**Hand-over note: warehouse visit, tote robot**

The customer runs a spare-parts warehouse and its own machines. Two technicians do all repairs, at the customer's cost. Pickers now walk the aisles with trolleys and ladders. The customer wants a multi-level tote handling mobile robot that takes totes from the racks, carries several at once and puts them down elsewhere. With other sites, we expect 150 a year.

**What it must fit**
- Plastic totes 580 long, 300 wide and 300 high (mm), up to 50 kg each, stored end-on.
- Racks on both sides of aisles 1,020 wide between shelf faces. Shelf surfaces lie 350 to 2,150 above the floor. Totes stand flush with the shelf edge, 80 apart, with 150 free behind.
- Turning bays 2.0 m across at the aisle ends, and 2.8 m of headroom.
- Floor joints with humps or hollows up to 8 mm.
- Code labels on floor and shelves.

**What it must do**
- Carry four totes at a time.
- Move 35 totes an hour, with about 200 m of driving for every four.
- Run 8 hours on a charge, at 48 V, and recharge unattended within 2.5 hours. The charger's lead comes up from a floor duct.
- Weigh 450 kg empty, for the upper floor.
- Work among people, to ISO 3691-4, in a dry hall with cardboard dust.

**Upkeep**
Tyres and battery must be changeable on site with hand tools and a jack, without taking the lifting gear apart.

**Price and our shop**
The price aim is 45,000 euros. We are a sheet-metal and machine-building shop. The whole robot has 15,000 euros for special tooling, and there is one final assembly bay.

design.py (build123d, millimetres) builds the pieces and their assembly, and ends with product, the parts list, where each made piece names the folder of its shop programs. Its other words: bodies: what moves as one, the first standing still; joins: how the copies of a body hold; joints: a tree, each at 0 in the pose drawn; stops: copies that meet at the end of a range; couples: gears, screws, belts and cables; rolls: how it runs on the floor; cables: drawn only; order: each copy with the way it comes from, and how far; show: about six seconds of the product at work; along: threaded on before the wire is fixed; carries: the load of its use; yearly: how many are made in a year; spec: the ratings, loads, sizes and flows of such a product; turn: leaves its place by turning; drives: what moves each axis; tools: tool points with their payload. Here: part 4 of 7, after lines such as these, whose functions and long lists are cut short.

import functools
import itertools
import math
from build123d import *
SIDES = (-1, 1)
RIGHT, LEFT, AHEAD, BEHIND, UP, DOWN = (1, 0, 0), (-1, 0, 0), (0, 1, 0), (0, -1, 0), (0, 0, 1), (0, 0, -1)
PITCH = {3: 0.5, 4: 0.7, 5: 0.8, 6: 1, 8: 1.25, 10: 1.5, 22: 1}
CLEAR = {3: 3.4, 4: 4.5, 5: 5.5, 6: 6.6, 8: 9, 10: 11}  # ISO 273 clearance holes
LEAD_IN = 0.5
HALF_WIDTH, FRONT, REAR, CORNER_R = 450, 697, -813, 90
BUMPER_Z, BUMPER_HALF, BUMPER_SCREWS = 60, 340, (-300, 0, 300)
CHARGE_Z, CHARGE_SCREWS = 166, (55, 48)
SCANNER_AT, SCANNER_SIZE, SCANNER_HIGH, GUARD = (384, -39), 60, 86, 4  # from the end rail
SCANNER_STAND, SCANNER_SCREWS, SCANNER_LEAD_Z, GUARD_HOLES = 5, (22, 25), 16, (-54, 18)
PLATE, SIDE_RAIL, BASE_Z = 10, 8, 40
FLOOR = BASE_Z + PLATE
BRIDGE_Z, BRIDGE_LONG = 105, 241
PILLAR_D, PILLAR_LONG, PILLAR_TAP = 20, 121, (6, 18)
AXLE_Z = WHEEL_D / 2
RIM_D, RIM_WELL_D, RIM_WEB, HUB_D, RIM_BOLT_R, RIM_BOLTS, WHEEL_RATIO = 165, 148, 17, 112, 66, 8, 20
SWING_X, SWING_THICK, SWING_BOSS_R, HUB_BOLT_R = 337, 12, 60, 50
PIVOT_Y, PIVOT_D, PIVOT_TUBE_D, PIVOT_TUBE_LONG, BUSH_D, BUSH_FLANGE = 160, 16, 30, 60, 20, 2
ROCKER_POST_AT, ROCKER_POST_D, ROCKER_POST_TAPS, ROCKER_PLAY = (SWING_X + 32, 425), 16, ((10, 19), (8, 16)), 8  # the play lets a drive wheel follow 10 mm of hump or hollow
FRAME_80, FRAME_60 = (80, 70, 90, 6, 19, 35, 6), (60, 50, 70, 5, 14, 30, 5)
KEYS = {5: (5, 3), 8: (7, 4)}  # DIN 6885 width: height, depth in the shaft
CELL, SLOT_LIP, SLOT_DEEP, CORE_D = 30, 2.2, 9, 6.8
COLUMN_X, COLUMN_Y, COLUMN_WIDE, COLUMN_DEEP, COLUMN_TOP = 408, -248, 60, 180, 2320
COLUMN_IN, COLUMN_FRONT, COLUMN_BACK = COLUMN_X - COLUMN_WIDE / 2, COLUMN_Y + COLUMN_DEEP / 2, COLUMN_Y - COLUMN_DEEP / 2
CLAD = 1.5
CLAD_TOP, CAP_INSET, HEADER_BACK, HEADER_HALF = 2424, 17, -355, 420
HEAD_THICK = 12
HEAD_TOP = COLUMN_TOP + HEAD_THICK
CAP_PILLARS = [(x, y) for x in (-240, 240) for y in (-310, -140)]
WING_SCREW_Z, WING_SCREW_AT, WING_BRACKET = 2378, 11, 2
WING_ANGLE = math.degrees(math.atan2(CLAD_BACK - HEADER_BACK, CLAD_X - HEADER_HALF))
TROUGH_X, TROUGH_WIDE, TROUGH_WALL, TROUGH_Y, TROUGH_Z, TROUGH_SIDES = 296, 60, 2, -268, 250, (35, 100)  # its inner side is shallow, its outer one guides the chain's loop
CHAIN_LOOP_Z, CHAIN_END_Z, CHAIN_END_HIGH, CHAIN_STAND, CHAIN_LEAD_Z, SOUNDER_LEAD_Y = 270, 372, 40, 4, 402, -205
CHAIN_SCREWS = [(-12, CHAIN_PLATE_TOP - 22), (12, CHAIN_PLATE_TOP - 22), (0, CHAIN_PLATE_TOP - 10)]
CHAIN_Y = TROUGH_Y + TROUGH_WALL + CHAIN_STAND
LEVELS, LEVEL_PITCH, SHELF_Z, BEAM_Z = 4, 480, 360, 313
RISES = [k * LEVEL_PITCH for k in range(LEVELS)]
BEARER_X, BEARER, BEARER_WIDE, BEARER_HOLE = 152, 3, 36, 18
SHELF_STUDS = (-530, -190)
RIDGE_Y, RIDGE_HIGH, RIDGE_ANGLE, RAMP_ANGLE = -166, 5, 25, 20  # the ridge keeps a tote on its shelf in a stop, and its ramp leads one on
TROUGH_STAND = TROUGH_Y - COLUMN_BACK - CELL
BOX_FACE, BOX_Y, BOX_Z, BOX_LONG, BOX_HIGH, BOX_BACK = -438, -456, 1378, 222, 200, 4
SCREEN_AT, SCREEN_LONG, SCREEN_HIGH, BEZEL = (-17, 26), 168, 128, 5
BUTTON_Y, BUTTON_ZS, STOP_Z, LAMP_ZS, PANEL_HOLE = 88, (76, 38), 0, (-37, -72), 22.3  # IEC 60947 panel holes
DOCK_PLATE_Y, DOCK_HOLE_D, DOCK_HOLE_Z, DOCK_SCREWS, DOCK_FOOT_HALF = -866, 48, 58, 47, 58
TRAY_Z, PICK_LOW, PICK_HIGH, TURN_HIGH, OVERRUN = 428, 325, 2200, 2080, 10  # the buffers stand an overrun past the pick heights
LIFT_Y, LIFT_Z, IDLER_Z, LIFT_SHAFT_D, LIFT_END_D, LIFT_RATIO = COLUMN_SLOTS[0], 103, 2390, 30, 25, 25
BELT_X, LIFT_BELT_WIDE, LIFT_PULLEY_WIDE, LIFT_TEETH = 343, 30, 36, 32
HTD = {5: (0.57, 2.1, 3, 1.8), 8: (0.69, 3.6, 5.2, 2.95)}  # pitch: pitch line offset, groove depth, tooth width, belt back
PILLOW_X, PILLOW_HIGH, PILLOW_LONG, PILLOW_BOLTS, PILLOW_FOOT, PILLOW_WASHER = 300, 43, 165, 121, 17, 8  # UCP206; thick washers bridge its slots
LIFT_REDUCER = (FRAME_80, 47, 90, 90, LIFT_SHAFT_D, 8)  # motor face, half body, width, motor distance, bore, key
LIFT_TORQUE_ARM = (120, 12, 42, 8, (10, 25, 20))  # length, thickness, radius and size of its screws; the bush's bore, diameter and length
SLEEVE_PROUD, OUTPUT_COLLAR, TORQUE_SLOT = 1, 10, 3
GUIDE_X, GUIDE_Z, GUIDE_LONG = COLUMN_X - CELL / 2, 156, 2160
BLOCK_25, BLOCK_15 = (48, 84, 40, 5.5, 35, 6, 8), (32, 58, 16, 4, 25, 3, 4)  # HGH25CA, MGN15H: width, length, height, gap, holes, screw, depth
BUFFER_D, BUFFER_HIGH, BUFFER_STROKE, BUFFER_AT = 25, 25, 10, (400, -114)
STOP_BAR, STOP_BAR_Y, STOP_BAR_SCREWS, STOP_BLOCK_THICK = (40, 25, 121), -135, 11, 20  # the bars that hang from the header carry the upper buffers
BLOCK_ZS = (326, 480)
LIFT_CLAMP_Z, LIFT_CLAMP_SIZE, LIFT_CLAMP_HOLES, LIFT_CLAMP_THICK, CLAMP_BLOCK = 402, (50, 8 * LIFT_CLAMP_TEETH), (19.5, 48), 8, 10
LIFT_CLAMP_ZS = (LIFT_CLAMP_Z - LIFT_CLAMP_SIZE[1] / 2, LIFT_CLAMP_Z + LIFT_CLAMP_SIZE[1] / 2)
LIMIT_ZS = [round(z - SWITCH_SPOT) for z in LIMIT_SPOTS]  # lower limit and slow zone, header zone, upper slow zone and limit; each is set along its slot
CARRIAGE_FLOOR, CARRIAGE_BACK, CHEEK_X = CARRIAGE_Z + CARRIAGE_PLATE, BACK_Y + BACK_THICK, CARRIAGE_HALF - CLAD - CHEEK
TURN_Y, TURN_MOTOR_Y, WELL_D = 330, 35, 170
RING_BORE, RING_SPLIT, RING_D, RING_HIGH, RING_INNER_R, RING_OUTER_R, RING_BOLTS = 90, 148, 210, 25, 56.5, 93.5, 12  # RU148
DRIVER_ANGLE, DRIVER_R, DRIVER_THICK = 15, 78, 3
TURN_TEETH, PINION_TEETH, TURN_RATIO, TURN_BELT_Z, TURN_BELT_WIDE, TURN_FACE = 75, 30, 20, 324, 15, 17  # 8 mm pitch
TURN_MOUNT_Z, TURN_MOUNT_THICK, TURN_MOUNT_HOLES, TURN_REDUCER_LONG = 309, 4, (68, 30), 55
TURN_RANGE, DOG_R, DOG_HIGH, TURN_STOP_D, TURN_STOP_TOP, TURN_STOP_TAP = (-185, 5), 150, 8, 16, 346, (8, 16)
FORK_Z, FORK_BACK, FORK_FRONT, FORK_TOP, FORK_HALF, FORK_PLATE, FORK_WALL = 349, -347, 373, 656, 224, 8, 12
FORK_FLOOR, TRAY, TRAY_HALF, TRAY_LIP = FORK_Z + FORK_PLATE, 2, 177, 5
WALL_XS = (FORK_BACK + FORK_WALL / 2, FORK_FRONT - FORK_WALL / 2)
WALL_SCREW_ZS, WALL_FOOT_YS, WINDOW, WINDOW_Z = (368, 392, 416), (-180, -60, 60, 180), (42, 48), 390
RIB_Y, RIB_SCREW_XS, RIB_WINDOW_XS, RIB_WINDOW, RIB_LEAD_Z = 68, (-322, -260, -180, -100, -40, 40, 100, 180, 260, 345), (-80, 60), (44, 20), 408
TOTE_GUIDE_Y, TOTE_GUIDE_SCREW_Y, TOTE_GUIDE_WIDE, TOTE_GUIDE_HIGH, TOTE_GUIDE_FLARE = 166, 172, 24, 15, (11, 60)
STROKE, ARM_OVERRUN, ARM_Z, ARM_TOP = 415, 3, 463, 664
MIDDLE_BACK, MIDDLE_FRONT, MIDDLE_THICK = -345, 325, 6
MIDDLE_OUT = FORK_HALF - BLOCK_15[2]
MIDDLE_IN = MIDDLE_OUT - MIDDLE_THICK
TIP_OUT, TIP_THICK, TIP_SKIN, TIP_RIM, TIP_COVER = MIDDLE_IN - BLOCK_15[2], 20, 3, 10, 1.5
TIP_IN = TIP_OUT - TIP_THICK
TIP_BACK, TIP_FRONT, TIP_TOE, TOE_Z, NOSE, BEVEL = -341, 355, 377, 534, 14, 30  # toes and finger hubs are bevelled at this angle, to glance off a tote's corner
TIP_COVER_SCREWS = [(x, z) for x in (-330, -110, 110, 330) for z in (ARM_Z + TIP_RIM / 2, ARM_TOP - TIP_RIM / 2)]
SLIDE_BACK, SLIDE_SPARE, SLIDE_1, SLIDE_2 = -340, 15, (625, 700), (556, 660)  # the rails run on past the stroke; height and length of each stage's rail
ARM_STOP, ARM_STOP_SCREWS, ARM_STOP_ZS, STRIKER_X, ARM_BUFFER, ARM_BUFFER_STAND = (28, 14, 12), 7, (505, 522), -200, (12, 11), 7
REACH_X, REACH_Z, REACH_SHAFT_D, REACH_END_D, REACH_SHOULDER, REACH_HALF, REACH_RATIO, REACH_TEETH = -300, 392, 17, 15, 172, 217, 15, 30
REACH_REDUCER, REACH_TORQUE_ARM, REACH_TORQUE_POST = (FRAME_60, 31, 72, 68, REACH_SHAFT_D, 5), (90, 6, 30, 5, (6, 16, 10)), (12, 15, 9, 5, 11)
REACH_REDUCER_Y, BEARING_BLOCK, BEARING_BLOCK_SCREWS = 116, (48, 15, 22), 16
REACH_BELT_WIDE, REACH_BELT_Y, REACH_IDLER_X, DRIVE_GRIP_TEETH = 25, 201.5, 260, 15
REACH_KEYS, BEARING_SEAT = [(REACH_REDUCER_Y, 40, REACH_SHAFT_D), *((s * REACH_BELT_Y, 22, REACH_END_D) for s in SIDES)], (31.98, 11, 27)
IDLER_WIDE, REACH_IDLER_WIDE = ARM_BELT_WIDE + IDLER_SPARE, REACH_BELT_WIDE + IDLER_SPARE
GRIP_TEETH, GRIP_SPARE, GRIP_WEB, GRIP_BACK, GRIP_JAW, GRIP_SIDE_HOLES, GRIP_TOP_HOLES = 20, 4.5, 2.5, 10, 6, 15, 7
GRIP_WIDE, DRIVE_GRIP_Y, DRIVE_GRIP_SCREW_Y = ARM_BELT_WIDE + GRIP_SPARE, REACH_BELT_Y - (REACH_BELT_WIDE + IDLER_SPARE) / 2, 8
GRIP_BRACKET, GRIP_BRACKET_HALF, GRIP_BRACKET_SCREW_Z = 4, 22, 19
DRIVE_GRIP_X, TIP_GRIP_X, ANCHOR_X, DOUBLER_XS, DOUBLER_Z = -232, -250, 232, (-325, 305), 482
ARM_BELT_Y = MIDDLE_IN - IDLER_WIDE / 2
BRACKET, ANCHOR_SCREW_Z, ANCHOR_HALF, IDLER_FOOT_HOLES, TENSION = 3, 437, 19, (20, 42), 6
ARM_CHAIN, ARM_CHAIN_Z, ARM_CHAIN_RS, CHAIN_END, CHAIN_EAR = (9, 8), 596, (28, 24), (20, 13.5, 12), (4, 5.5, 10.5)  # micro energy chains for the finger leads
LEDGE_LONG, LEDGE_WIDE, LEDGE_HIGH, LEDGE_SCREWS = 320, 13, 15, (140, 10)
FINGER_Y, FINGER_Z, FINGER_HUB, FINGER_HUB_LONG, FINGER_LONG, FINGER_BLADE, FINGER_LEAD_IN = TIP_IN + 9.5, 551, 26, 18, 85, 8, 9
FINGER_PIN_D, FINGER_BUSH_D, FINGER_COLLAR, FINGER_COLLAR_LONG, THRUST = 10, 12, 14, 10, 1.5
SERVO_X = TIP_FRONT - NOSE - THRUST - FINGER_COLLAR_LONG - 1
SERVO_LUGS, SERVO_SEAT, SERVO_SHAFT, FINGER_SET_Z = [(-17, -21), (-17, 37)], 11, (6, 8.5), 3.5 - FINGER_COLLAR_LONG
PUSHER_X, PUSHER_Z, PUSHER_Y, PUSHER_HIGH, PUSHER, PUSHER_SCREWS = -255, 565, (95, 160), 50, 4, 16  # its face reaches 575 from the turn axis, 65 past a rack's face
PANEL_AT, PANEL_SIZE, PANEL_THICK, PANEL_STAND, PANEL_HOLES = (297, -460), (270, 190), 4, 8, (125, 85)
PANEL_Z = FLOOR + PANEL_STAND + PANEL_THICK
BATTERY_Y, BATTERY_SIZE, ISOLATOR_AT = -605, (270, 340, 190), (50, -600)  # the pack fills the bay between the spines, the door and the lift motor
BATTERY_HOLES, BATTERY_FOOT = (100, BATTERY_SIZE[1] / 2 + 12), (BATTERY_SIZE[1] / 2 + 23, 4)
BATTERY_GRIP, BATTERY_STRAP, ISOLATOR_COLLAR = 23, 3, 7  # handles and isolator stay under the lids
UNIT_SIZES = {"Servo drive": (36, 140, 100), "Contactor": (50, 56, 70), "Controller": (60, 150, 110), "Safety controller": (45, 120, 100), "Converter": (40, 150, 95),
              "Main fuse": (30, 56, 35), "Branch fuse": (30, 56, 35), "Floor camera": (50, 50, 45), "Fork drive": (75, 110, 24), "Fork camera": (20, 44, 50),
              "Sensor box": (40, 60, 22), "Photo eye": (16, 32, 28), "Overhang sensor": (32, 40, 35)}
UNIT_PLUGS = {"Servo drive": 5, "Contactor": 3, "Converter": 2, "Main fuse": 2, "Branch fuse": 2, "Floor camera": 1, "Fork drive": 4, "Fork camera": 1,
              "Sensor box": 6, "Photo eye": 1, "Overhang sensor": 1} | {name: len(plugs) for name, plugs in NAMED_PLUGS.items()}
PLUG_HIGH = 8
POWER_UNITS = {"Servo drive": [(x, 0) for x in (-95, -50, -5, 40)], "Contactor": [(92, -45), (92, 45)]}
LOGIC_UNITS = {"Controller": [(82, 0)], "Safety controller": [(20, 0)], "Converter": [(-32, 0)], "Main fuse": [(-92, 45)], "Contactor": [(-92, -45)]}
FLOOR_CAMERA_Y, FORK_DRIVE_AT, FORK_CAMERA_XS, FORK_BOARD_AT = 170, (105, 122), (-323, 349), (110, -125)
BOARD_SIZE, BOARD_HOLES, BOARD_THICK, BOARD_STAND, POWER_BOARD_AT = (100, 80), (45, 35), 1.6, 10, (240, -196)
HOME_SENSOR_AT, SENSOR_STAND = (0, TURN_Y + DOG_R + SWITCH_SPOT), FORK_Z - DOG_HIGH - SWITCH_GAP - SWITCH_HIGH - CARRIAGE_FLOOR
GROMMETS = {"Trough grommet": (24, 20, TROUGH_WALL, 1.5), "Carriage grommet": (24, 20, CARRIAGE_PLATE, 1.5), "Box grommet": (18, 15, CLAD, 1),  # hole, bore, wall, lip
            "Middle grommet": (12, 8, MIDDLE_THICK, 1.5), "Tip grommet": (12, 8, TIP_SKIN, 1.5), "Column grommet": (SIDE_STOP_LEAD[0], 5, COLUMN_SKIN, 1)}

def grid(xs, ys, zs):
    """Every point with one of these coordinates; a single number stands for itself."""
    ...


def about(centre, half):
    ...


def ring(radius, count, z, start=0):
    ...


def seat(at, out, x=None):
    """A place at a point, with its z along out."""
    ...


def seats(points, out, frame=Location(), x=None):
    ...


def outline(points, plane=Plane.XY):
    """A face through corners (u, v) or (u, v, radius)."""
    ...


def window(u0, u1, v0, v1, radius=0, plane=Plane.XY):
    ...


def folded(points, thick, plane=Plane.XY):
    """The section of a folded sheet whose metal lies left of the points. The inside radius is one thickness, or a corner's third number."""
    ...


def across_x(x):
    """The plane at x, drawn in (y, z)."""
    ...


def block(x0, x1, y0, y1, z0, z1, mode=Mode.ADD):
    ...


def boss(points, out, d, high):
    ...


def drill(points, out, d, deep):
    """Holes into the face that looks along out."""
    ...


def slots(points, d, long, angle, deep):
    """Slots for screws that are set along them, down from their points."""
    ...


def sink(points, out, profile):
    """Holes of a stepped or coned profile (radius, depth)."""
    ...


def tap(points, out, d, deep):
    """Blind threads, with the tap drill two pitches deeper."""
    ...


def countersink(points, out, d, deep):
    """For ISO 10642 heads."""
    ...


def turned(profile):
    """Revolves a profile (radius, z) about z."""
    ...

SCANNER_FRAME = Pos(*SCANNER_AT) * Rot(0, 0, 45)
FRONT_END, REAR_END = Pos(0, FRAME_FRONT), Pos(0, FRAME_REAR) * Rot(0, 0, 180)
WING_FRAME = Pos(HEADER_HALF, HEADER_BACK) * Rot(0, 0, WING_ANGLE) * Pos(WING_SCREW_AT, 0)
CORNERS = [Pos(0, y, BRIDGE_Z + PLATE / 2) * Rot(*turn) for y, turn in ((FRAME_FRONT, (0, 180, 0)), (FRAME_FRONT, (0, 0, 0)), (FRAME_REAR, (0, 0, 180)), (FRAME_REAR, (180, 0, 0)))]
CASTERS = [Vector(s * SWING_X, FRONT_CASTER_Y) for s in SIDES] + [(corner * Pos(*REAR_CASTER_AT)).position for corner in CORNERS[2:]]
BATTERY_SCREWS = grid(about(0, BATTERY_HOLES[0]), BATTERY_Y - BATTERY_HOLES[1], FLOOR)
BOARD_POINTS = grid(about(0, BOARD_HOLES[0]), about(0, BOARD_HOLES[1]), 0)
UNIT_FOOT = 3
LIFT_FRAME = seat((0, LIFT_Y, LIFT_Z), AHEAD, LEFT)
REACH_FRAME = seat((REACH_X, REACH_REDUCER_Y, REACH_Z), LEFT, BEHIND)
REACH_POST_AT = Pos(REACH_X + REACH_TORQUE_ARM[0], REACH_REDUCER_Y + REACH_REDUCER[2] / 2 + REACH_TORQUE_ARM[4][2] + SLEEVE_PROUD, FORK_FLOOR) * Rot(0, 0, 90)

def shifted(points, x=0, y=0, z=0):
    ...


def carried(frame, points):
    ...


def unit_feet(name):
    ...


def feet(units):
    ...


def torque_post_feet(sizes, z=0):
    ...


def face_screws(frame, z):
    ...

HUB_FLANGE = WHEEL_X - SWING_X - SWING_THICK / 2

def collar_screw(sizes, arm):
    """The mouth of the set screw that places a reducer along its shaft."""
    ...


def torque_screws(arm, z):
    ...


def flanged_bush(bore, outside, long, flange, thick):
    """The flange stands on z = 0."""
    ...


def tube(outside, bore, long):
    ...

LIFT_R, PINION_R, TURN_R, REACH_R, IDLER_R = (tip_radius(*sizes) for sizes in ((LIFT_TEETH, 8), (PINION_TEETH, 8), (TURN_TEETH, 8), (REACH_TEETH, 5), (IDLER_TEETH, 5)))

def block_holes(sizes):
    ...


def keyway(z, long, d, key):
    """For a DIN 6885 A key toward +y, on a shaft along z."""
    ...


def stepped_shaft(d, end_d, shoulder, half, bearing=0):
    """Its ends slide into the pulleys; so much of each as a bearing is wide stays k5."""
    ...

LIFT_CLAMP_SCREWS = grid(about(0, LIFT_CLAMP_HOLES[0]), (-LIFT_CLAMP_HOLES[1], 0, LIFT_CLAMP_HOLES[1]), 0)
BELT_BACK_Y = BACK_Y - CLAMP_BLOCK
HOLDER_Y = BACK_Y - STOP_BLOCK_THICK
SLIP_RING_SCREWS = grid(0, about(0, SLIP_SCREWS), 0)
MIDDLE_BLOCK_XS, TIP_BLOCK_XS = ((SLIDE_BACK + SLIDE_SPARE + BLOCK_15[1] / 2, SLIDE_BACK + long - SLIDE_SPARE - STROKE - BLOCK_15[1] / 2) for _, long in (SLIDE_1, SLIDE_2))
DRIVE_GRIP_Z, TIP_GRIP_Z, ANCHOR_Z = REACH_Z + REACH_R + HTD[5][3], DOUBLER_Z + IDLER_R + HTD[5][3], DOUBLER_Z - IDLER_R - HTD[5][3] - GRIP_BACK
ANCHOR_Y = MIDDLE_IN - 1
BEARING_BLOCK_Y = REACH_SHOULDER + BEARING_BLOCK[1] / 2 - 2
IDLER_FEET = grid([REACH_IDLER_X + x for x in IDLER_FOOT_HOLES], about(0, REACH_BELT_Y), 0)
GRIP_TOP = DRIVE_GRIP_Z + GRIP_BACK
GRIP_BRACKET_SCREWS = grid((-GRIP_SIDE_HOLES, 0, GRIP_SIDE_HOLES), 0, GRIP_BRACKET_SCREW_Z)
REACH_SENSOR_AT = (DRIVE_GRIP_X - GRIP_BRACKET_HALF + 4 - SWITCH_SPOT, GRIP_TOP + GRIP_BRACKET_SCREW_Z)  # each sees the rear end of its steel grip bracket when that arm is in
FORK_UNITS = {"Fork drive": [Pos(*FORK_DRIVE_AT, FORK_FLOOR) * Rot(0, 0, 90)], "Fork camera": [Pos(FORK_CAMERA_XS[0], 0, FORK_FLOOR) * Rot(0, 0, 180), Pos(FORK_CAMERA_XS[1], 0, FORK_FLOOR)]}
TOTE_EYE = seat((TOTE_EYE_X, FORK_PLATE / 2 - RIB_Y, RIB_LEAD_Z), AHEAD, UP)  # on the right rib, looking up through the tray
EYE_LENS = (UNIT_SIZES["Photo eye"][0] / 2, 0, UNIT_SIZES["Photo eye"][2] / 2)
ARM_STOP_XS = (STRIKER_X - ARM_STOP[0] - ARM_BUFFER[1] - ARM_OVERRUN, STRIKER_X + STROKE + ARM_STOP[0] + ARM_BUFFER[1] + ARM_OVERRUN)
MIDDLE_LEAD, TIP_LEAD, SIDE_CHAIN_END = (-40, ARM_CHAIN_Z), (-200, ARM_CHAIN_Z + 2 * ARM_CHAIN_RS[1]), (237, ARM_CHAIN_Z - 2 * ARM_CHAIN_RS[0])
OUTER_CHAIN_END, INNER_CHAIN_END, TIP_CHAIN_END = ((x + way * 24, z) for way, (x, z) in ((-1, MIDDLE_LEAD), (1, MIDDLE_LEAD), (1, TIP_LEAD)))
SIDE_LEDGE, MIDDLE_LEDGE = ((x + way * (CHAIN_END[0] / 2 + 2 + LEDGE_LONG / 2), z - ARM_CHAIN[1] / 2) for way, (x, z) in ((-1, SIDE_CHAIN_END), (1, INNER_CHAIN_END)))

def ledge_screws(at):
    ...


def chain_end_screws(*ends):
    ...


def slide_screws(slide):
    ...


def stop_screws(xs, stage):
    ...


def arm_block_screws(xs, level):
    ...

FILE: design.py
def on_face(y, points):
    return [(x, y, z) for x, z in points]


def make_fork_base():
    top = FORK_PLATE
    with BuildPart() as part:
        extrude(window(FORK_BACK, FORK_FRONT, -FORK_HALF, FORK_HALF), top)
        drill([(0, 0, top)], UP, RING_BORE, top)
        drill(ring(RING_INNER_R, RING_BOLTS, top), UP, CLEAR[8], top)
        drill([(-DOG_R, 0, top)], UP, 8, top)
        drill(grid(WALL_XS, WALL_FOOT_YS, top), UP, CLEAR[5], top)
        drill(grid(about(REACH_X, BEARING_BLOCK_SCREWS), about(0, BEARING_BLOCK_Y), top), UP, CLEAR[5], top)
        slots(carried(REACH_POST_AT, torque_post_feet(REACH_TORQUE_POST, -FORK_Z)), REACH_TORQUE_POST[3], TORQUE_SLOT, 0, top)
        drill(grid(RIB_SCREW_XS, about(0, RIB_Y), top), UP, CLEAR[4], top)
        drill([(x, y, top) for x, y, _ in feet(FORK_UNITS) + ring(DRIVER_R, 2, 0, DRIVER_ANGLE)], UP, 4, top)
        slots(shifted(IDLER_FEET, z=top), 6, TENSION, 0, top)  # to tension the belts from below
        drill(shifted(BOARD_POINTS, *FORK_BOARD_AT, top), UP, 3, top)
    return part.part


def make_fork_wall():
    top = TRAY_Z - TRAY
    with BuildPart() as part:
        with BuildSketch(Plane.YZ):
            add(window(-FORK_HALF, FORK_HALF, FORK_FLOOR, top))
            add(window(*about(0, WINDOW[0] / 2), *about(WINDOW_Z, WINDOW[1] / 2), 3), mode=Mode.SUBTRACT)
        extrude(amount=FORK_WALL / 2, both=True)
        tap(grid(0, WALL_FOOT_YS, FORK_FLOOR), DOWN, 5, 11)
        tap(grid(0, about(0, TOTE_GUIDE_SCREW_Y), top), UP, 5, 12)
        for s in SIDES:
            tap(grid(0, s * FORK_HALF, WALL_SCREW_ZS), (0, s, 0), 5, 11)
    return part.part


def make_fork_rib():
    """Two of them run from wall to wall over the edge of the turn pulley's neck. They make a beam of the base, and carry the tray."""
    back, front, top, notch = FORK_BACK + FORK_WALL + 0.2, FORK_FRONT - FORK_WALL - 0.2, TRAY_Z - TRAY, REACH_SHAFT_D / 2 + 3
    with BuildPart() as part:
        with BuildSketch(Plane.XZ):
            add(outline([(back, FORK_FLOOR), (front, FORK_FLOOR), (front, top), (REACH_X + notch, top), (REACH_X + notch, REACH_Z - notch, notch), (REACH_X - notch, REACH_Z - notch, notch), (REACH_X - notch, top), (back, top)]))
            with Locations(*[(x, RIB_LEAD_Z) for x in RIB_WINDOW_XS]):  # cable ways
                SlotOverall(*RIB_WINDOW, mode=Mode.SUBTRACT)
        extrude(amount=FORK_PLATE / 2, both=True)
        tap(grid(RIB_SCREW_XS, 0, FORK_FLOOR), DOWN, 4, 10)
        drill([(x, FORK_PLATE / 2, z) for x, _, z in feet({"Photo eye": [TOTE_EYE]})], AHEAD, 4, FORK_PLATE)
    return part.part


def side_plate(side):
    with BuildPart() as part:
        extrude(window(FORK_BACK - 1, FORK_FRONT + 1, FORK_Z, FORK_TOP, 2, Plane.XZ), -FORK_PLATE)
        drill(grid(WALL_XS, 0, WALL_SCREW_ZS), BEHIND, CLEAR[5], FORK_PLATE)
        tap(on_face(0, slide_screws(SLIDE_1) + stop_screws(ARM_STOP_XS, 0) + ledge_screws(SIDE_LEDGE) + chain_end_screws(SIDE_CHAIN_END)), BEHIND, 3, 5.3)
        tap(grid(about(ANCHOR_X, 12), 0, ANCHOR_SCREW_Z), BEHIND, 3, 5.8)
        tap(on_face(0, [REACH_SENSOR_AT]), BEHIND, 4, 5.1)
        if side < 0:
            mirror(about=Plane.XZ, mode=Mode.REPLACE)
    return part.part


def make_left_side_plate():
    return side_plate(1)


def make_right_side_plate():
    return side_plate(-1)


def make_tray():
    """Its front lip is turned down, so that a tote rides onto it from a shelf that lies a little lower."""
    top, edge, lip = TRAY_Z, TRAY_HALF + 6, FORK_FRONT + 1
    with BuildPart() as part:
        extrude(folded([(edge, top - 20), (edge, top), (-edge, top), (-edge, top - 20)], TRAY, across_x(REACH_X + 30)), FORK_FRONT - FORK_WALL - 1 - REACH_X - 30)
        extrude(folded([(lip + TRAY_LIP / math.tan(math.radians(RAMP_ANGLE)), top - TRAY_LIP), (lip, top), (FORK_BACK, top)], TRAY, Plane.XZ), TRAY_HALF, both=True)
        drill(grid(WALL_XS, about(0, TOTE_GUIDE_SCREW_Y), top), UP, CLEAR[5], TRAY)
        drill([(x, y, top) for x, y, _ in carried(TOTE_EYE, [EYE_LENS])], UP, 16, TRAY)  # for the tote sensor
    return part.part


def make_tote_guide():
    """Its ends flare wider than the arms, so that they lead in any tote that the arms hold."""
    half, reach = TOTE_GUIDE_WIDE / 2, (FORK_FRONT - FORK_BACK) / 2
    with BuildPart() as part:
        end = [(reach - TOTE_GUIDE_FLARE[1], -half), (reach, TOTE_GUIDE_FLARE[0] - half), (reach, half)]
        extrude(outline(end + [(-x, y) for x, y in end[::-1]]), TOTE_GUIDE_HIGH)
        drill(grid(about(0, reach - FORK_WALL / 2), TOTE_GUIDE_SCREW_Y - TOTE_GUIDE_Y, TOTE_GUIDE_HIGH), UP, CLEAR[5], TOTE_GUIDE_HIGH)
    return part.part


def make_bearing_block():
    """Its seat for a 6002 bearing opens toward -z; the foot lies on -y."""
    wide, thick, top = BEARING_BLOCK
    foot = FORK_FLOOR - REACH_Z
    with BuildPart() as part:
        extrude(outline([(-wide / 2, foot), (wide / 2, foot), (wide / 2, top, 10), (-wide / 2, top, 10)]), thick / 2, both=True)
        drill([(0, 0, -thick / 2)], DOWN, *BEARING_SEAT[:2])
        drill([(0, 0, -thick / 2)], DOWN, BEARING_SEAT[2], thick)
        tap(grid(about(0, BEARING_BLOCK_SCREWS), foot, 0), BEHIND, 5, 11)
    return part.part


def make_reach_shaft():
    with BuildPart() as part:
        stepped_shaft(REACH_SHAFT_D, REACH_END_D, REACH_SHOULDER, REACH_HALF - 1, 9)
        for z, long, d in REACH_KEYS:
            keyway(z, long, d, 5)
    return part.part


def make_idler_bracket():
    """A channel that holds a telescope belt's idler at both ends, about x = 0."""
    half, high, back, front = REACH_IDLER_WIDE / 2 + BRACKET, REACH_Z - FORK_FLOOR, -14, IDLER_FOOT_HOLES[1] + 10
    with BuildPart() as part:
        extrude(folded([(-half, high + 10), (-half, 0), (half, 0), (half, high + 10)], BRACKET, across_x(back)), front - back)
        extrude(outline([(-back, high + 10), (front, 5 * BRACKET), (front, high + 10)], Plane.XZ), half, both=True, mode=Mode.SUBTRACT)
        drill([(0, half, high)], AHEAD, CLEAR[6], 2 * half)
        drill(grid(IDLER_FOOT_HOLES, 0, BRACKET), UP, 8.7, BRACKET)  # for M6 clinch nuts
    return part.part


def make_grip_bracket():
    """Its upright lies outside the middle arm's tab at y = 0, and its foot on the drive grip at z = 0."""
    foot = DRIVE_GRIP_Y - MIDDLE_OUT
    with BuildPart() as part:
        extrude(folded([(foot, 0), (GRIP_BRACKET, 0), (GRIP_BRACKET, GRIP_BRACKET_SCREW_Z + 9)], GRIP_BRACKET, Plane.YZ), GRIP_BRACKET_HALF, both=True)
        drill(GRIP_BRACKET_SCREWS, BEHIND, 5, GRIP_BRACKET)
        drill(grid(about(0, GRIP_SIDE_HOLES), foot + DRIVE_GRIP_SCREW_Y, 0), DOWN, CLEAR[5], GRIP_BRACKET)
    return part.part


def make_lead_ledge():
    """The lower run of a finger lead's energy chain lies on it at z = 0; its back lies on y = 0."""
    with BuildPart() as part:
        extrude(folded([(LEDGE_WIDE, 0), (0, 0), (0, -LEDGE_HIGH)], CLAD, Plane.YZ), LEDGE_LONG / 2, both=True)
        drill(on_face(0, ledge_screws((0, 0))), BEHIND, CLEAR[3], CLAD)
    return part.part


def make_chain_end():
    """The end bracket of a micro energy chain; its back lies on y = 0."""
    (long, wide, high), (ear, _, low) = CHAIN_END, CHAIN_EAR
    with BuildPart() as part:
        block(*about(0, long / 2), 0, wide, *about(0, high / 2))
        block(*about(0, long / 2), 0, ear, -low - 4, 0)
        block(*about(0, long / 2), *about(BLOCK_15[2] / 2, ARM_CHAIN[0] / 2 + 0.1), *about(0, ARM_CHAIN[1] / 2 + 0.1), Mode.SUBTRACT)
        drill(on_face(0, chain_end_screws((0, 0))), BEHIND, CLEAR[3], ear)
    return part.part


def make_arm_stop():
    """It stands on z = 0, and takes a buffer in the end toward +x."""
    long, wide, high = ARM_STOP
    with BuildPart() as part:
        block(*about(0, long / 2), *about(0, wide / 2), 0, high)
        countersink(grid(about(0, ARM_STOP_SCREWS / 2), 0, high), UP, 3, high)
        tap([(long / 2, 0, ARM_BUFFER_STAND)], RIGHT, 3, 5.5)
    return part.part


def make_belt_anchor():
    """Its upright lies on the side plate at y = 0, and the top of its foot at z = 0."""
    grip, low = ANCHOR_Y - GRIP_WIDE / 2 - FORK_HALF, ANCHOR_SCREW_Z - ANCHOR_Z
    with BuildPart() as part:
        extrude(folded([(0, low - 7), (0, 0), (grip - 6, 0)], BRACKET, Plane.YZ), ANCHOR_HALF, both=True)
        drill(grid(about(0, 12), 0, low), AHEAD, CLEAR[3], BRACKET)
        drill(grid(about(0, GRIP_TOP_HOLES), grip, 0), UP, CLEAR[4], BRACKET)
    return part.part


def make_middle_arm():
    tab, low = about(DRIVE_GRIP_X, GRIP_BRACKET_HALF + 1), GRIP_TOP + 2 * GRIP_BRACKET + 2
    with BuildPart() as part:
        extrude(outline([(MIDDLE_BACK, ARM_Z, 2), (tab[0], ARM_Z, 6), (tab[0], low, 3), (tab[1], low, 3), (tab[1], ARM_Z, 6), (MIDDLE_FRONT, ARM_Z, 2), (MIDDLE_FRONT, ARM_TOP, 2), (MIDDLE_BACK, ARM_TOP, 2)], Plane.XZ), MIDDLE_THICK / 2, both=True)
        face = MIDDLE_THICK / 2
        threads = slide_screws(SLIDE_2) + stop_screws([STRIKER_X], 0) + stop_screws(ARM_STOP_XS, 1) + ledge_screws(MIDDLE_LEDGE) + chain_end_screws(OUTER_CHAIN_END, INNER_CHAIN_END)
        drill(on_face(face, threads), AHEAD, 3, MIDDLE_THICK)
        drill(on_face(face, arm_block_screws(MIDDLE_BLOCK_XS, SLIDE_1[0])), AHEAD, CLEAR[3], MIDDLE_THICK)
        drill(shifted(GRIP_BRACKET_SCREWS, DRIVE_GRIP_X, face, GRIP_TOP), AHEAD, CLEAR[5], MIDDLE_THICK)
        drill([(DOUBLER_XS[0], face, DOUBLER_Z)], AHEAD, CLEAR[5], MIDDLE_THICK)
        extrude(window(*about(DOUBLER_XS[1], 6), *about(DOUBLER_Z, 3), 3, Plane.XZ), face, both=True, mode=Mode.SUBTRACT)  # slot to tension the belt
        drill(on_face(face, [MIDDLE_LEAD]), AHEAD, GROMMETS["Middle grommet"][0], MIDDLE_THICK)  # finger lead
    return part.part


def tip_arm(side):
    """Its open inner face lies at y = 0."""
    back, nose, low, high, radius = TIP_BACK + TIP_RIM, TIP_FRONT - NOSE, ARM_Z + TIP_RIM, ARM_TOP - TIP_RIM, 6.5
    ledges = []
    for x, z in SERVO_LUGS:
        under, over = about(FINGER_Z + z, 6)
        ledges += [(nose, under, radius), (SERVO_X + x - 8, under, 3), (SERVO_X + x - 8, over, 3), (nose, over, radius)]
    with BuildPart() as part:
        extrude(outline([(TIP_BACK, ARM_Z), (TIP_TOE, ARM_Z), (TIP_TOE, TOE_Z), (TIP_FRONT, TOE_Z, 3.5), (TIP_FRONT, ARM_TOP), (TIP_BACK, ARM_TOP)], Plane.XZ), -TIP_THICK)
        extrude(window(back, nose, low, high, radius, Plane.XZ), -SERVO_SEAT, mode=Mode.SUBTRACT)
        extrude(outline([(back, low, radius), (nose, low, radius), *ledges, (nose, high, radius), (back, high, radius)], Plane.XZ), TIP_SKIN - TIP_THICK, mode=Mode.SUBTRACT)
        toe = [(TIP_FRONT, 0), (TIP_TOE, 0), (TIP_TOE, (TIP_TOE - TIP_FRONT) * math.tan(math.radians(BEVEL)))]
        extrude(outline(toe, Plane.XY.offset(ARM_Z)), FINGER_Z - ARM_Z, mode=Mode.SUBTRACT)
        tap(on_face(0, TIP_COVER_SCREWS), BEHIND, 3, 6)
        drill(on_face(TIP_THICK, stop_screws([STRIKER_X], 1) + chain_end_screws(TIP_CHAIN_END)), AHEAD, 3, TIP_SKIN)
        tap([(SERVO_X + x, SERVO_SEAT, FINGER_Z + z) for x, z in SERVO_LUGS], BEHIND, 3, 6)
        drill(on_face(TIP_THICK, arm_block_screws(TIP_BLOCK_XS, SLIDE_2[0])), AHEAD, CLEAR[3], TIP_SKIN)
        drill(grid(about(TIP_GRIP_X, GRIP_SIDE_HOLES), TIP_THICK, TIP_GRIP_Z + GRIP_BACK / 2), AHEAD, CLEAR[4], TIP_SKIN)
        drill(on_face(TIP_THICK, [TIP_LEAD]), AHEAD, GROMMETS["Tip grommet"][0], TIP_SKIN)  # finger lead
        drill([(TIP_FRONT, FINGER_Y - TIP_IN, FINGER_Z)], RIGHT, FINGER_BUSH_D, NOSE)
        drill(grid(TIP_BACK, FINGER_Y - TIP_IN, about(PUSHER_Z, PUSHER_SCREWS)), LEFT, 4, TIP_RIM)
        if side < 0:
            mirror(about=Plane.XZ, mode=Mode.REPLACE)
    return part.part


def make_left_tip_arm():
    return tip_arm(1)


def make_right_tip_arm():
    return tip_arm(-1)


def make_tip_cover():
    with BuildPart() as part:
        extrude(window(TIP_BACK, TIP_FRONT, ARM_Z, ARM_TOP, 1.5, Plane.XZ), TIP_COVER / 2, both=True)
        drill(on_face(TIP_COVER / 2, TIP_COVER_SCREWS), AHEAD, CLEAR[3], TIP_COVER)
    return part.part


def make_pusher():
    """Its foot lies on the tip arm's rear end, and it reaches forward inside the arm. Turned over, it fits the other arm."""
    inner, outer = PUSHER_Y
    with BuildPart() as part:
        extrude(folded([(TIP_BACK, TIP_OUT), (TIP_BACK, outer), (PUSHER_X, outer), (PUSHER_X, inner)][::-1], PUSHER), PUSHER_HIGH / 2, both=True)
        drill(grid(TIP_BACK, FINGER_Y, about(0, PUSHER_SCREWS)), RIGHT, CLEAR[4], PUSHER)
    return part.part


FINGER_PIN_Z = FINGER_BLADE - 3


def make_finger():
    with BuildPart() as part:
        extrude(outline([(0, -8), (FINGER_LONG, -6, 5), (FINGER_LONG, 6, 5), (0, 8)]), FINGER_BLADE)
        hub, nose = FINGER_HUB / 2, FINGER_HUB / 2 - FINGER_LEAD_IN * math.tan(math.radians(BEVEL))
        turned([(0, 0), (hub, 0), (hub, FINGER_HUB_LONG - FINGER_LEAD_IN), (nose, FINGER_HUB_LONG), (0, FINGER_HUB_LONG)])
        fillet([e for e in part.edges().filter_by(Axis.Z) if 5 < e.center().X < FINGER_HUB / 2 - 1], 3.5)
        drill([(0, 0, FINGER_HUB_LONG)], UP, FINGER_PIN_D, FINGER_HUB_LONG)
        drill([(0, FINGER_HUB / 2, FINGER_PIN_Z)], AHEAD, 3, FINGER_HUB)
    return part.part


def make_finger_pivot():
    """Its collar ends at z = 0, where it bears on the bush."""
    shank, collar, long = FINGER_PIN_D / 2 - 0.04, FINGER_COLLAR / 2, THRUST + NOSE + 0.3 + FINGER_HUB_LONG
    with BuildPart() as part:
        turned([(0, -FINGER_COLLAR_LONG), (collar - 0.3, -FINGER_COLLAR_LONG), (collar, 0.3 - FINGER_COLLAR_LONG), (collar, 0), (shank, 0), (shank, long - LEAD_IN), (shank - LEAD_IN, long), (0, long)])
        socket, deep = SERVO_SHAFT[0] / 2, SERVO_SHAFT[1]
        sink([(0, 0, -FINGER_COLLAR_LONG)], DOWN, [(socket, 0), (socket, deep), (0, deep + 0.6 * socket)])
        drill([(collar, 0, FINGER_SET_Z)], RIGHT, 3, collar)
        drill([(0, collar, long - FINGER_HUB_LONG + FINGER_PIN_Z)], AHEAD, 3, FINGER_COLLAR)
    return part.part


def make_finger_bush():
    return flanged_bush(FINGER_PIN_D, FINGER_BUSH_D + 0.045, NOSE, 15, THRUST)  # its bore closes by about 0.035 as it goes in


def make_finger_servo():
    """Its output points along x; its lugs lie about y = 0, so that it fits either arm."""
    lug = SERVO_SEAT - (FINGER_Y - TIP_IN)
    with BuildPart() as part:
        block(-34, 0, -7.5, 7.5, -10, 26)
        block(SERVO_LUGS[0][0] - 5, SERVO_LUGS[0][0] + 5, -lug, lug, SERVO_LUGS[0][1] - 5, SERVO_LUGS[1][1] + 5)
        drill([(x, lug, z) for x, z in SERVO_LUGS], AHEAD, CLEAR[3], 2 * lug)
        drill([(0, 0, 0)], RIGHT, SERVO_SHAFT[0] + 0.1, 8)
    return part.part


def make_finger_servo_output():
    with BuildPart() as part:
        boss([(0, 0, -7.8)], UP, SERVO_SHAFT[0], 15.3)
    return part.part


# ---------------------------------------------------------------- electrics


def plug_spots(name):
    """Five plugs or fewer stand in one row, more in two."""
    rows = 1 + (UNIT_PLUGS[name] > 5)
    count = UNIT_PLUGS[name] // rows
    return [((-1, 20 * (k % 2) - 10)[rows - 1], UNIT_SIZES[name][1] * ((k // rows + 0.5) / count - 0.5)) for k in range(UNIT_PLUGS[name])], min(18, UNIT_SIZES[name][1] / count - 3)


def unit(name, fins=0, lens=None):
    """A cased unit with a foot at each end and its plugs on top."""
    (wide, long, high), (spots, plug_long) = UNIT_SIZES[name], plug_spots(name)
    with BuildPart() as part:
        block(*about(0, wide / 2), *about(0, long / 2), 0, high)
        block(*about(0, min(wide / 2, 15)), *about(0, long / 2 + 12), 0, UNIT_FOOT)
        drill(shifted(unit_feet(name), z=UNIT_FOOT), UP, CLEAR[4], UNIT_FOOT)
        if fins:
            with Locations(*grid(wide / 2, [long * ((k + 0.5) / fins - 0.5) for k in range(fins)], high / 2)):
                Box(16, long / fins - 3, high - 12, mode=Mode.SUBTRACT)
        for x, y in spots:
            block(*about(x, 7), *about(y, plug_long / 2), high, high + PLUG_HIGH)
        if lens:
            boss([lens[0]], *lens[1:])
    return part.part


def make_servo_drive():
    return unit("Servo drive", 12)


def make_fork_drive():
    return unit("Fork drive", 10)


def make_contactor():
    return unit("Contactor")


def make_controller():
    return unit("Controller", 14)


def make_safety_controller():
    return unit("Safety controller")


def make_converter():
    return unit("Converter", 14)


def make_main_fuse():
    return unit("Main fuse")


def make_branch_fuse():
    return unit("Branch fuse")


def make_floor_camera():
    return unit("Floor camera", lens=((0, 0, 0), DOWN, 26, PLATE - 2))


def make_fork_camera():
    return unit("Fork camera", lens=((UNIT_SIZES["Fork camera"][0] / 2, 0, WINDOW_Z - FORK_FLOOR), RIGHT, 26, 4))


def make_sensor_box():
    return unit("Sensor box")


def make_photo_eye():
    return unit("Photo eye", lens=(EYE_LENS, RIGHT, 12, 2))


def make_overhang_sensor():
    return unit("Overhang sensor", lens=((0, 0, 0), DOWN, 24, HEAD_THICK - 4))


def make_battery():
    wide, long, high = BATTERY_SIZE
    with BuildPart() as part:
        extrude(window(*about(0, wide / 2), *about(0, long / 2), 8), high)
        block(*about(0, BATTERY_HOLES[0] + 15), *about(0, BATTERY_FOOT[0]), 0, BATTERY_FOOT[1])
        drill(shifted(BATTERY_SCREWS, y=-BATTERY_Y, z=BATTERY_FOOT[1] - FLOOR), UP, CLEAR[8], BATTERY_FOOT[1])
        block(-70, -25, 15 - long / 2, 50 - long / 2, high, high + 16)  # power and signal plug
        boss([(ISOLATOR_AT[0], ISOLATOR_AT[1] - BATTERY_Y, high)], UP, 36, ISOLATOR_COLLAR)  # isolator and its grip
        block(*about(ISOLATOR_AT[0], 17), *about(ISOLATOR_AT[1] - BATTERY_Y, 4), high, high + BATTERY_GRIP)
        for x in about(0, 100):
            extrude(folded([(50, high), (50, high + BATTERY_GRIP), (-50, high + BATTERY_GRIP), (-50, high)], BATTERY_STRAP, across_x(x)), 6, both=True)
    return part.part


def panel(units):
    with BuildPart() as part:
        with BuildSketch():
            RectangleRounded(*PANEL_SIZE, 5)
            with GridLocations(2 * PANEL_HOLES[0], 2 * PANEL_HOLES[1], 2, 2):
                Circle(CLEAR[5] / 2, mode=Mode.SUBTRACT)
        extrude(amount=-PANEL_THICK)
        drill([p for name, places in units.items() for at in places for p in shifted(unit_feet(name), *at)], UP, 4, PANEL_THICK)
    return part.part


def make_power_panel():
    return panel(POWER_UNITS)


def make_logic_panel():
    return panel(LOGIC_UNITS)


def board():
    with BuildPart() as part:
        with BuildSketch():
            Rectangle(*BOARD_SIZE)
            with Locations(*BOARD_POINTS):
                Circle(3.2 / 2, mode=Mode.SUBTRACT)
        extrude(amount=BOARD_THICK)
    return part.part


def make_power_board():
    return board()


def make_fork_board():
    return board()


def standoff(name, flats, long, d, stud):
    with BuildPart() as part:
        hexagon(flats, 0, long)
        boss([(0, 0, 0)], DOWN, d, stud)
        tapped(name)
    return part.part


def make_board_post():
    return standoff("Board post", 5.5, BOARD_STAND, 3, 6)


def make_trough_post():
    return standoff("Trough post", 10, TROUGH_STAND, 5, 7)

# ---------------------------------------------------------------- threads of bought units, and standard parts

TAPS = {  # size, mouths, the way they face, depth
    "Scanner": [(3, grid(-SCANNER_SIZE / 2, about(0, SCANNER_SCREWS[0]), SCANNER_SCREWS[1]), LEFT, 7)],
    "Screen": [(3, grid(about(0, SCREEN_LONG / 2 - 16), about(0, SCREEN_HIGH / 2 - 4.5), 0), DOWN, BEZEL - 0.6)],
    "Drag chain": [(5, [(x, CHAIN_Y - CHAIN_STAND, z) for x, z in CHAIN_SCREWS], BEHIND, CHAIN_STAND + 1)],
    "Slip ring stator": [(4, SLIP_RING_SCREWS, DOWN, 8)],
    "Hub reducer": [(8, ring(HUB_BOLT_R, 4, 0), DOWN, 8.5)],
    "Hub": [(6, ring(RIM_BOLT_R, RIM_BOLTS, HUB_FLANGE), UP, HUB_FLANGE - 9)],
    **{name: [(sizes[0][3], face_screws(sizes[0], -sizes[3]), DOWN, deep), (arm[3], [(-sizes[2] / 2, y, z) for y, z, _ in torque_screws(arm, 0)], LEFT, 2 * arm[3])]
       for name, sizes, arm, deep in (("Lift reducer", LIFT_REDUCER, LIFT_TORQUE_ARM, 15), ("Reach reducer", REACH_REDUCER, REACH_TORQUE_ARM, 12))},
    "Lift output": [(5, [collar_screw(LIFT_REDUCER, LIFT_TORQUE_ARM)], AHEAD, 12)],
    "Reach output": [(5, [collar_screw(REACH_REDUCER, REACH_TORQUE_ARM)], AHEAD, 12)],
    "Turn reducer": [(5, face_screws(FRAME_60, 0), UP, 12), (5, face_screws(FRAME_60, -TURN_REDUCER_LONG), DOWN, 12)],
    "Lift pulley": [(6, [(LIFT_R, 0, 0)], RIGHT, LIFT_R - 10)],
    "Turn pinion": [(4, [(PINION_R, 0, 0)], RIGHT, PINION_R - 5)],
    "Reach pulley": [(4, [(REACH_R, 0, 0)], RIGHT, REACH_R - 5)],
    "Pillow ring": [(6, [(0, 22, 18)], AHEAD, 9)],
    "Idler hub": [(5, [(0, 0, IDLER_WIDE / 2)], UP, IDLER_WIDE)],
    "Belt grip": [(4, grid(about(0, GRIP_SIDE_HOLES), 0, GRIP_BACK / 2), BEHIND, GRIP_WIDE), (4, grid(about(0, GRIP_TOP_HOLES), GRIP_WIDE / 2, GRIP_BACK), UP, 8)],
    "Drive grip": [(5, grid(about(0, GRIP_SIDE_HOLES), DRIVE_GRIP_SCREW_Y, GRIP_BACK), UP, 9)],
    "Lift block": [(BLOCK_25[5], block_holes(BLOCK_25), UP, BLOCK_25[6])],
    "Arm block": [(BLOCK_15[5], block_holes(BLOCK_15), UP, BLOCK_15[6] + 0.6)],
    "Clamp plate": [(5, shifted(LIFT_CLAMP_SCREWS, z=HTD[8][3]), UP, LIFT_CLAMP_THICK + HTD[8][3])],
    "Turn inner ring": [(8, ring(RING_INNER_R, RING_BOLTS, RING_HIGH), UP, RING_HIGH)],
    "Board post": [(3, [(0, 0, BOARD_STAND)], UP, 7)],
    "Trough post": [(5, [(0, 0, TROUGH_STAND)], UP, 12)],
}


def tapped(name):
    for d, points, out, deep in TAPS[name]:
        drill(points, out, d, deep)


def thread(male, d, at, out, long):
    return {"male": male, "d": d, "pitch": PITCH[d], "from": list(at), "to": list(Vector(at) - Vector(out) * long)}


def hexagon(flats, z0, z1, mode=Mode.ADD):
    with BuildSketch(Plane.XY.offset(z0)) as sketch:
        RegularPolygon(flats / 2, 6, major_radius=False)
    extrude(sketch.sketch, z1 - z0, mode=mode)


@functools.cache
def standard(name):
    """A standard part, to its standard's sizes."""
    kind, size = name.split()
    d, long = (float(v) for v in (size.lstrip("M").split("x") + ["0"])[:2])
    r = d / 2
    shank = [(0, -long), (r - 0.1 * d, -long), (r, 0.1 * d - long)]
    with BuildPart() as part:
        if kind == "ISO4762":
            head = {3: 5.5, 4: 7, 5: 8.5, 6: 10, 8: 13, 10: 16}[d] / 2
            turned([*shank, (r, 0), (head, 0), (head, 0.9 * d), (head - 0.1 * d, d), (0, d)])
            hexagon({3: 2.5, 4: 3, 5: 4, 6: 5, 8: 6, 10: 8}[d], 0.45 * d, d, Mode.SUBTRACT)
        elif kind == "ISO7380":
            head, high = {3: 5.7, 4: 7.6, 5: 9.5, 6: 10.5, 8: 14}[d] / 2, 0.55 * d
            turned([*shank, (r, 0), (head, 0), (head, 0.15 * high), (0.7 * head, 0.72 * high), (0.42 * head, high), (0, high)])
            hexagon({3: 2, 4: 2.5, 5: 3, 6: 4, 8: 5}[d] * 0.9, 0.4 * high, high, Mode.SUBTRACT)
        elif kind == "ISO10642":
            turned([*shank, (r, -0.62 * d), (1.12 * d, 0), (0, 0)])
            hexagon(0.62 * d, -0.44 * d, 0, Mode.SUBTRACT)
        elif kind == "ISO4026":
            turned([*shank, (r, 0), (0, 0)])
            hexagon(r, -0.55 * d, 0, Mode.SUBTRACT)
        elif kind == "ROD":
            turned([*shank, (r, 0), (0, 0)])
        elif kind == "STUD":
            turned([(0, 0), (r, 0), (r, long - 0.1 * d), (r - 0.1 * d, long), (0, long)])
        elif kind == "ISO4032":
            hexagon({4: 7, 6: 10, 8: 13}[d], 0, {4: 3.2, 6: 5.2, 8: 6.8}[d])
            drill([(0, 0, 0)], DOWN, d, d)
        elif kind == "CLINCH":
            hole, body, high = {4: (2.7, 3.95, 2), 5: (3.2, 4.35, 2), 6: (4.35, 5.5, 4)}[d]
            turned([(r, -0.9), (hole, -0.9), (hole, 0), (body, 0), (body, high), (r, high)])
        elif kind == "DIN6799":
            turned([(r, 0), (11.5, 0), (11.5, 1.3), (r, 1.3)])
            block(0, d, -5.1, 5.1, 0, 1.3, Mode.SUBTRACT)
    return part.part


def bearing_ring(name, outer):
    bore, outside, wide = {"6002": (15, 32, 9), "6004": (20, 42, 12)}[name]
    split = bore + 0.32 * (outside - bore)
    return tube(outside, split + 0.1, wide) if outer else tube(split, bore, wide)


# ---------------------------------------------------------------- where each copy stands; pairs are listed from -x or -y

HOME = Location()
FORK = Pos(0, TURN_Y)
MIDDLE, TIP = FORK * Pos(STROKE, 0), FORK * Pos(2 * STROKE, 0)
BOX = Pos(BOX_FACE, BOX_Y, BOX_Z)
LIFT_AXIS, REACH_AXIS = seat((0, LIFT_Y, LIFT_Z), RIGHT, AHEAD), FORK * seat((REACH_X, 0, REACH_Z), AHEAD, LEFT)
LIFT_MOTOR, REACH_MOTOR = LIFT_FRAME * Pos(0, 0, -LIFT_REDUCER[3]), FORK * REACH_FRAME * Pos(0, 0, -REACH_REDUCER[3]) * Rot(0, 0, 180)
TURN_DRIVE = Pos(0, TURN_MOTOR_Y, TURN_MOUNT_Z)
TURN_MOTOR, TURN_PINION = TURN_DRIVE * Pos(0, 0, -TURN_REDUCER_LONG) * Rot(0, 0, -90), Pos(0, TURN_MOTOR_Y, TURN_BELT_Z)
BRIDGE_TOP = BRIDGE_Z + PLATE
GUARDS = [FRONT_END * SCANNER_FRAME * Pos(0, 0, BRIDGE_TOP), REAR_END * SCANNER_FRAME * Pos(0, 0, BRIDGE_TOP + PILLAR_LONG)]
GUARD_SCREWS = grid(GUARD_HOLES[0], about(0, GUARD_HOLES[1]), 0)
BUMPERS = [Pos(0, FRONT, BUMPER_Z), Pos(0, REAR, BUMPER_Z) * Rot(180, 0, 0)]
BOARDS = [CORNERS[2] * Pos(*POWER_BOARD_AT, PLATE / 2), FORK * Pos(*FORK_BOARD_AT, FORK_FLOOR)]
WINGS = [Pos(-HEADER_HALF, HEADER_BACK) * Rot(0, 0, -WING_ANGLE) * Pos(-WING_SCREW_AT, 0), WING_FRAME]
SCREEN = BOX * seat((0, *SCREEN_AT), LEFT, AHEAD)
LIMITS = seats(grid(GUIDE_X + CELL, COLUMN_FRONT, LIMIT_ZS), AHEAD, x=UP)
SENSOR_FOOT = seat((*HOME_SENSOR_AT, CARRIAGE_FLOOR), UP, BEHIND)
HOME_SENSOR, RING_DRIVER = SENSOR_FOOT * Pos(0, 0, SENSOR_STAND), FORK * Pos(0, 0, FORK_FLOOR) * Rot(0, 0, DRIVER_ANGLE)
DOCK_FACE = seat((0, DOCK_PLATE_Y, CHARGE_Z), AHEAD, RIGHT)
PANEL_ZS = [*BUTTON_ZS, STOP_Z, *LAMP_ZS]


def pair(places):
    """The places that a function gives for each side."""
    return [p for s in SIDES for p in (lambda found: found if isinstance(found, list) else [found])(places(s))]


def along(frames, z):
    return [frame * Pos(0, 0, z) for frame in frames]


def within(frames, points, out=UP):
    return [p for frame in frames for p in seats(points, out, frame)]


def facing(s):
    """Turns a piece of the +x or +y side round for the other side."""
    return Rot(0, 0, 90 - 90 * s)


def stage_stops(s, stage):
    """The rear and the front buffer block of one stage of an arm, and its striker."""
    fixed, outer, moving, inner = ((FORK, FORK_HALF, MIDDLE, MIDDLE_OUT), (MIDDLE, MIDDLE_IN, TIP, TIP_OUT))[stage]
    z = ARM_STOP_ZS[stage]
    return [*(fixed * seat((x, s * outer, z), (0, -s, 0), way) for x, way in zip(ARM_STOP_XS, (RIGHT, LEFT))), moving * seat((STRIKER_X, s * inner, z), (0, s, 0), RIGHT)]


WHEELS = pair(lambda s: seat((s * (SWING_X + SWING_THICK / 2), 0, AXLE_Z), (s, 0, 0), AHEAD))
PIVOTS = pair(lambda s: seat((s * SWING_X, PIVOT_Y, AXLE_Z), (s, 0, 0), DOWN))
ROCKER_POSTS = pair(lambda s: Pos(s * ROCKER_POST_AT[0], ROCKER_POST_AT[1], FLOOR))
TORQUE_ARMS = [LIFT_AXIS * Pos(0, 0, LIFT_REDUCER[2] / 2), REACH_AXIS * Pos(0, 0, REACH_REDUCER_Y + REACH_REDUCER[2] / 2) * Rot(0, 0, 180)]
TORQUE_EYES = [frame * Pos(arm[0], 0) for frame, arm in zip(TORQUE_ARMS, (LIFT_TORQUE_ARM, REACH_TORQUE_ARM))]
OUTPUTS = [LIFT_AXIS, REACH_AXIS * Pos(0, 0, REACH_REDUCER_Y)]
SWIVELS = [Pos(c.X, c.Y, BRIDGE_Z) for c in CASTERS]
PILLOWS = pair(lambda s: seat((s * PILLOW_X, LIFT_Y, LIFT_Z), (s, 0, 0), (0, s, 0)))
LIFT_PULLEYS = pair(lambda s: LIFT_AXIS * Pos(0, 0, s * BELT_X))
IDLERS = along([Pos(0, 0, IDLER_Z - LIFT_Z) * p for p in LIFT_PULLEYS], 0)
GUIDES = pair(lambda s: seat((s * GUIDE_X, COLUMN_FRONT, GUIDE_Z), AHEAD, UP))
LIFT_BLOCKS = pair(lambda s: seats(grid(s * GUIDE_X, COLUMN_FRONT, BLOCK_ZS), AHEAD, x=UP))
LIFT_CLAMPS = pair(lambda s: seats(grid(s * BELT_X, BELT_BACK_Y, LIFT_CLAMP_ZS), AHEAD, x=RIGHT))
BUFFER_FEET = pair(lambda s: Pos(s * BUFFER_AT[0], BUFFER_AT[1], FLOOR))
STOP_BARS, STOP_BLOCKS = pair(lambda s: Pos(s * TROUGH_X, STOP_BAR_Y, COLUMN_TOP)), pair(lambda s: Pos(s * TROUGH_X, HOLDER_Y))
CAP_FEET = [Pos(x, y, HEAD_TOP) for x, y in CAP_PILLARS]
PANELS = pair(lambda s: Pos(s * PANEL_AT[0], PANEL_AT[1], PANEL_Z))
BEARERS = [Pos(x, 0, rise) for rise in RISES for x in about(0, BEARER_X)]
STUDS = [p for rise in RISES for p in grid(about(0, BEARER_X), SHELF_STUDS, SHELF_Z + rise)]
BEARING_BLOCKS = pair(lambda s: FORK * seat((REACH_X, s * BEARING_BLOCK_Y, REACH_Z), (0, s, 0), (-s, 0, 0)))
REACH_PULLEYS = pair(lambda s: FORK * seat((REACH_X, s * REACH_BELT_Y, REACH_Z), (0, s, 0), (-s, 0, 0)))
REACH_KEY_PLACES = [FORK * seat((REACH_X, y, REACH_Z + d / 2 - KEYS[5][1]), UP, AHEAD) for y, _, d in REACH_KEYS]
REACH_IDLERS = pair(lambda s: FORK * seat((REACH_IDLER_X, s * REACH_BELT_Y, REACH_Z), (0, s, 0)))
ARM_IDLERS = pair(lambda s: seats(grid(DOUBLER_XS, s * ARM_BELT_Y, DOUBLER_Z), (0, s, 0), MIDDLE))
IDLER_BRACKETS = pair(lambda s: FORK * Pos(REACH_IDLER_X, s * REACH_BELT_Y, FORK_FLOOR))
MIDDLE_RAILS = pair(lambda s: FORK * seat((SLIDE_BACK, s * FORK_HALF, SLIDE_1[0]), (0, -s, 0), RIGHT))
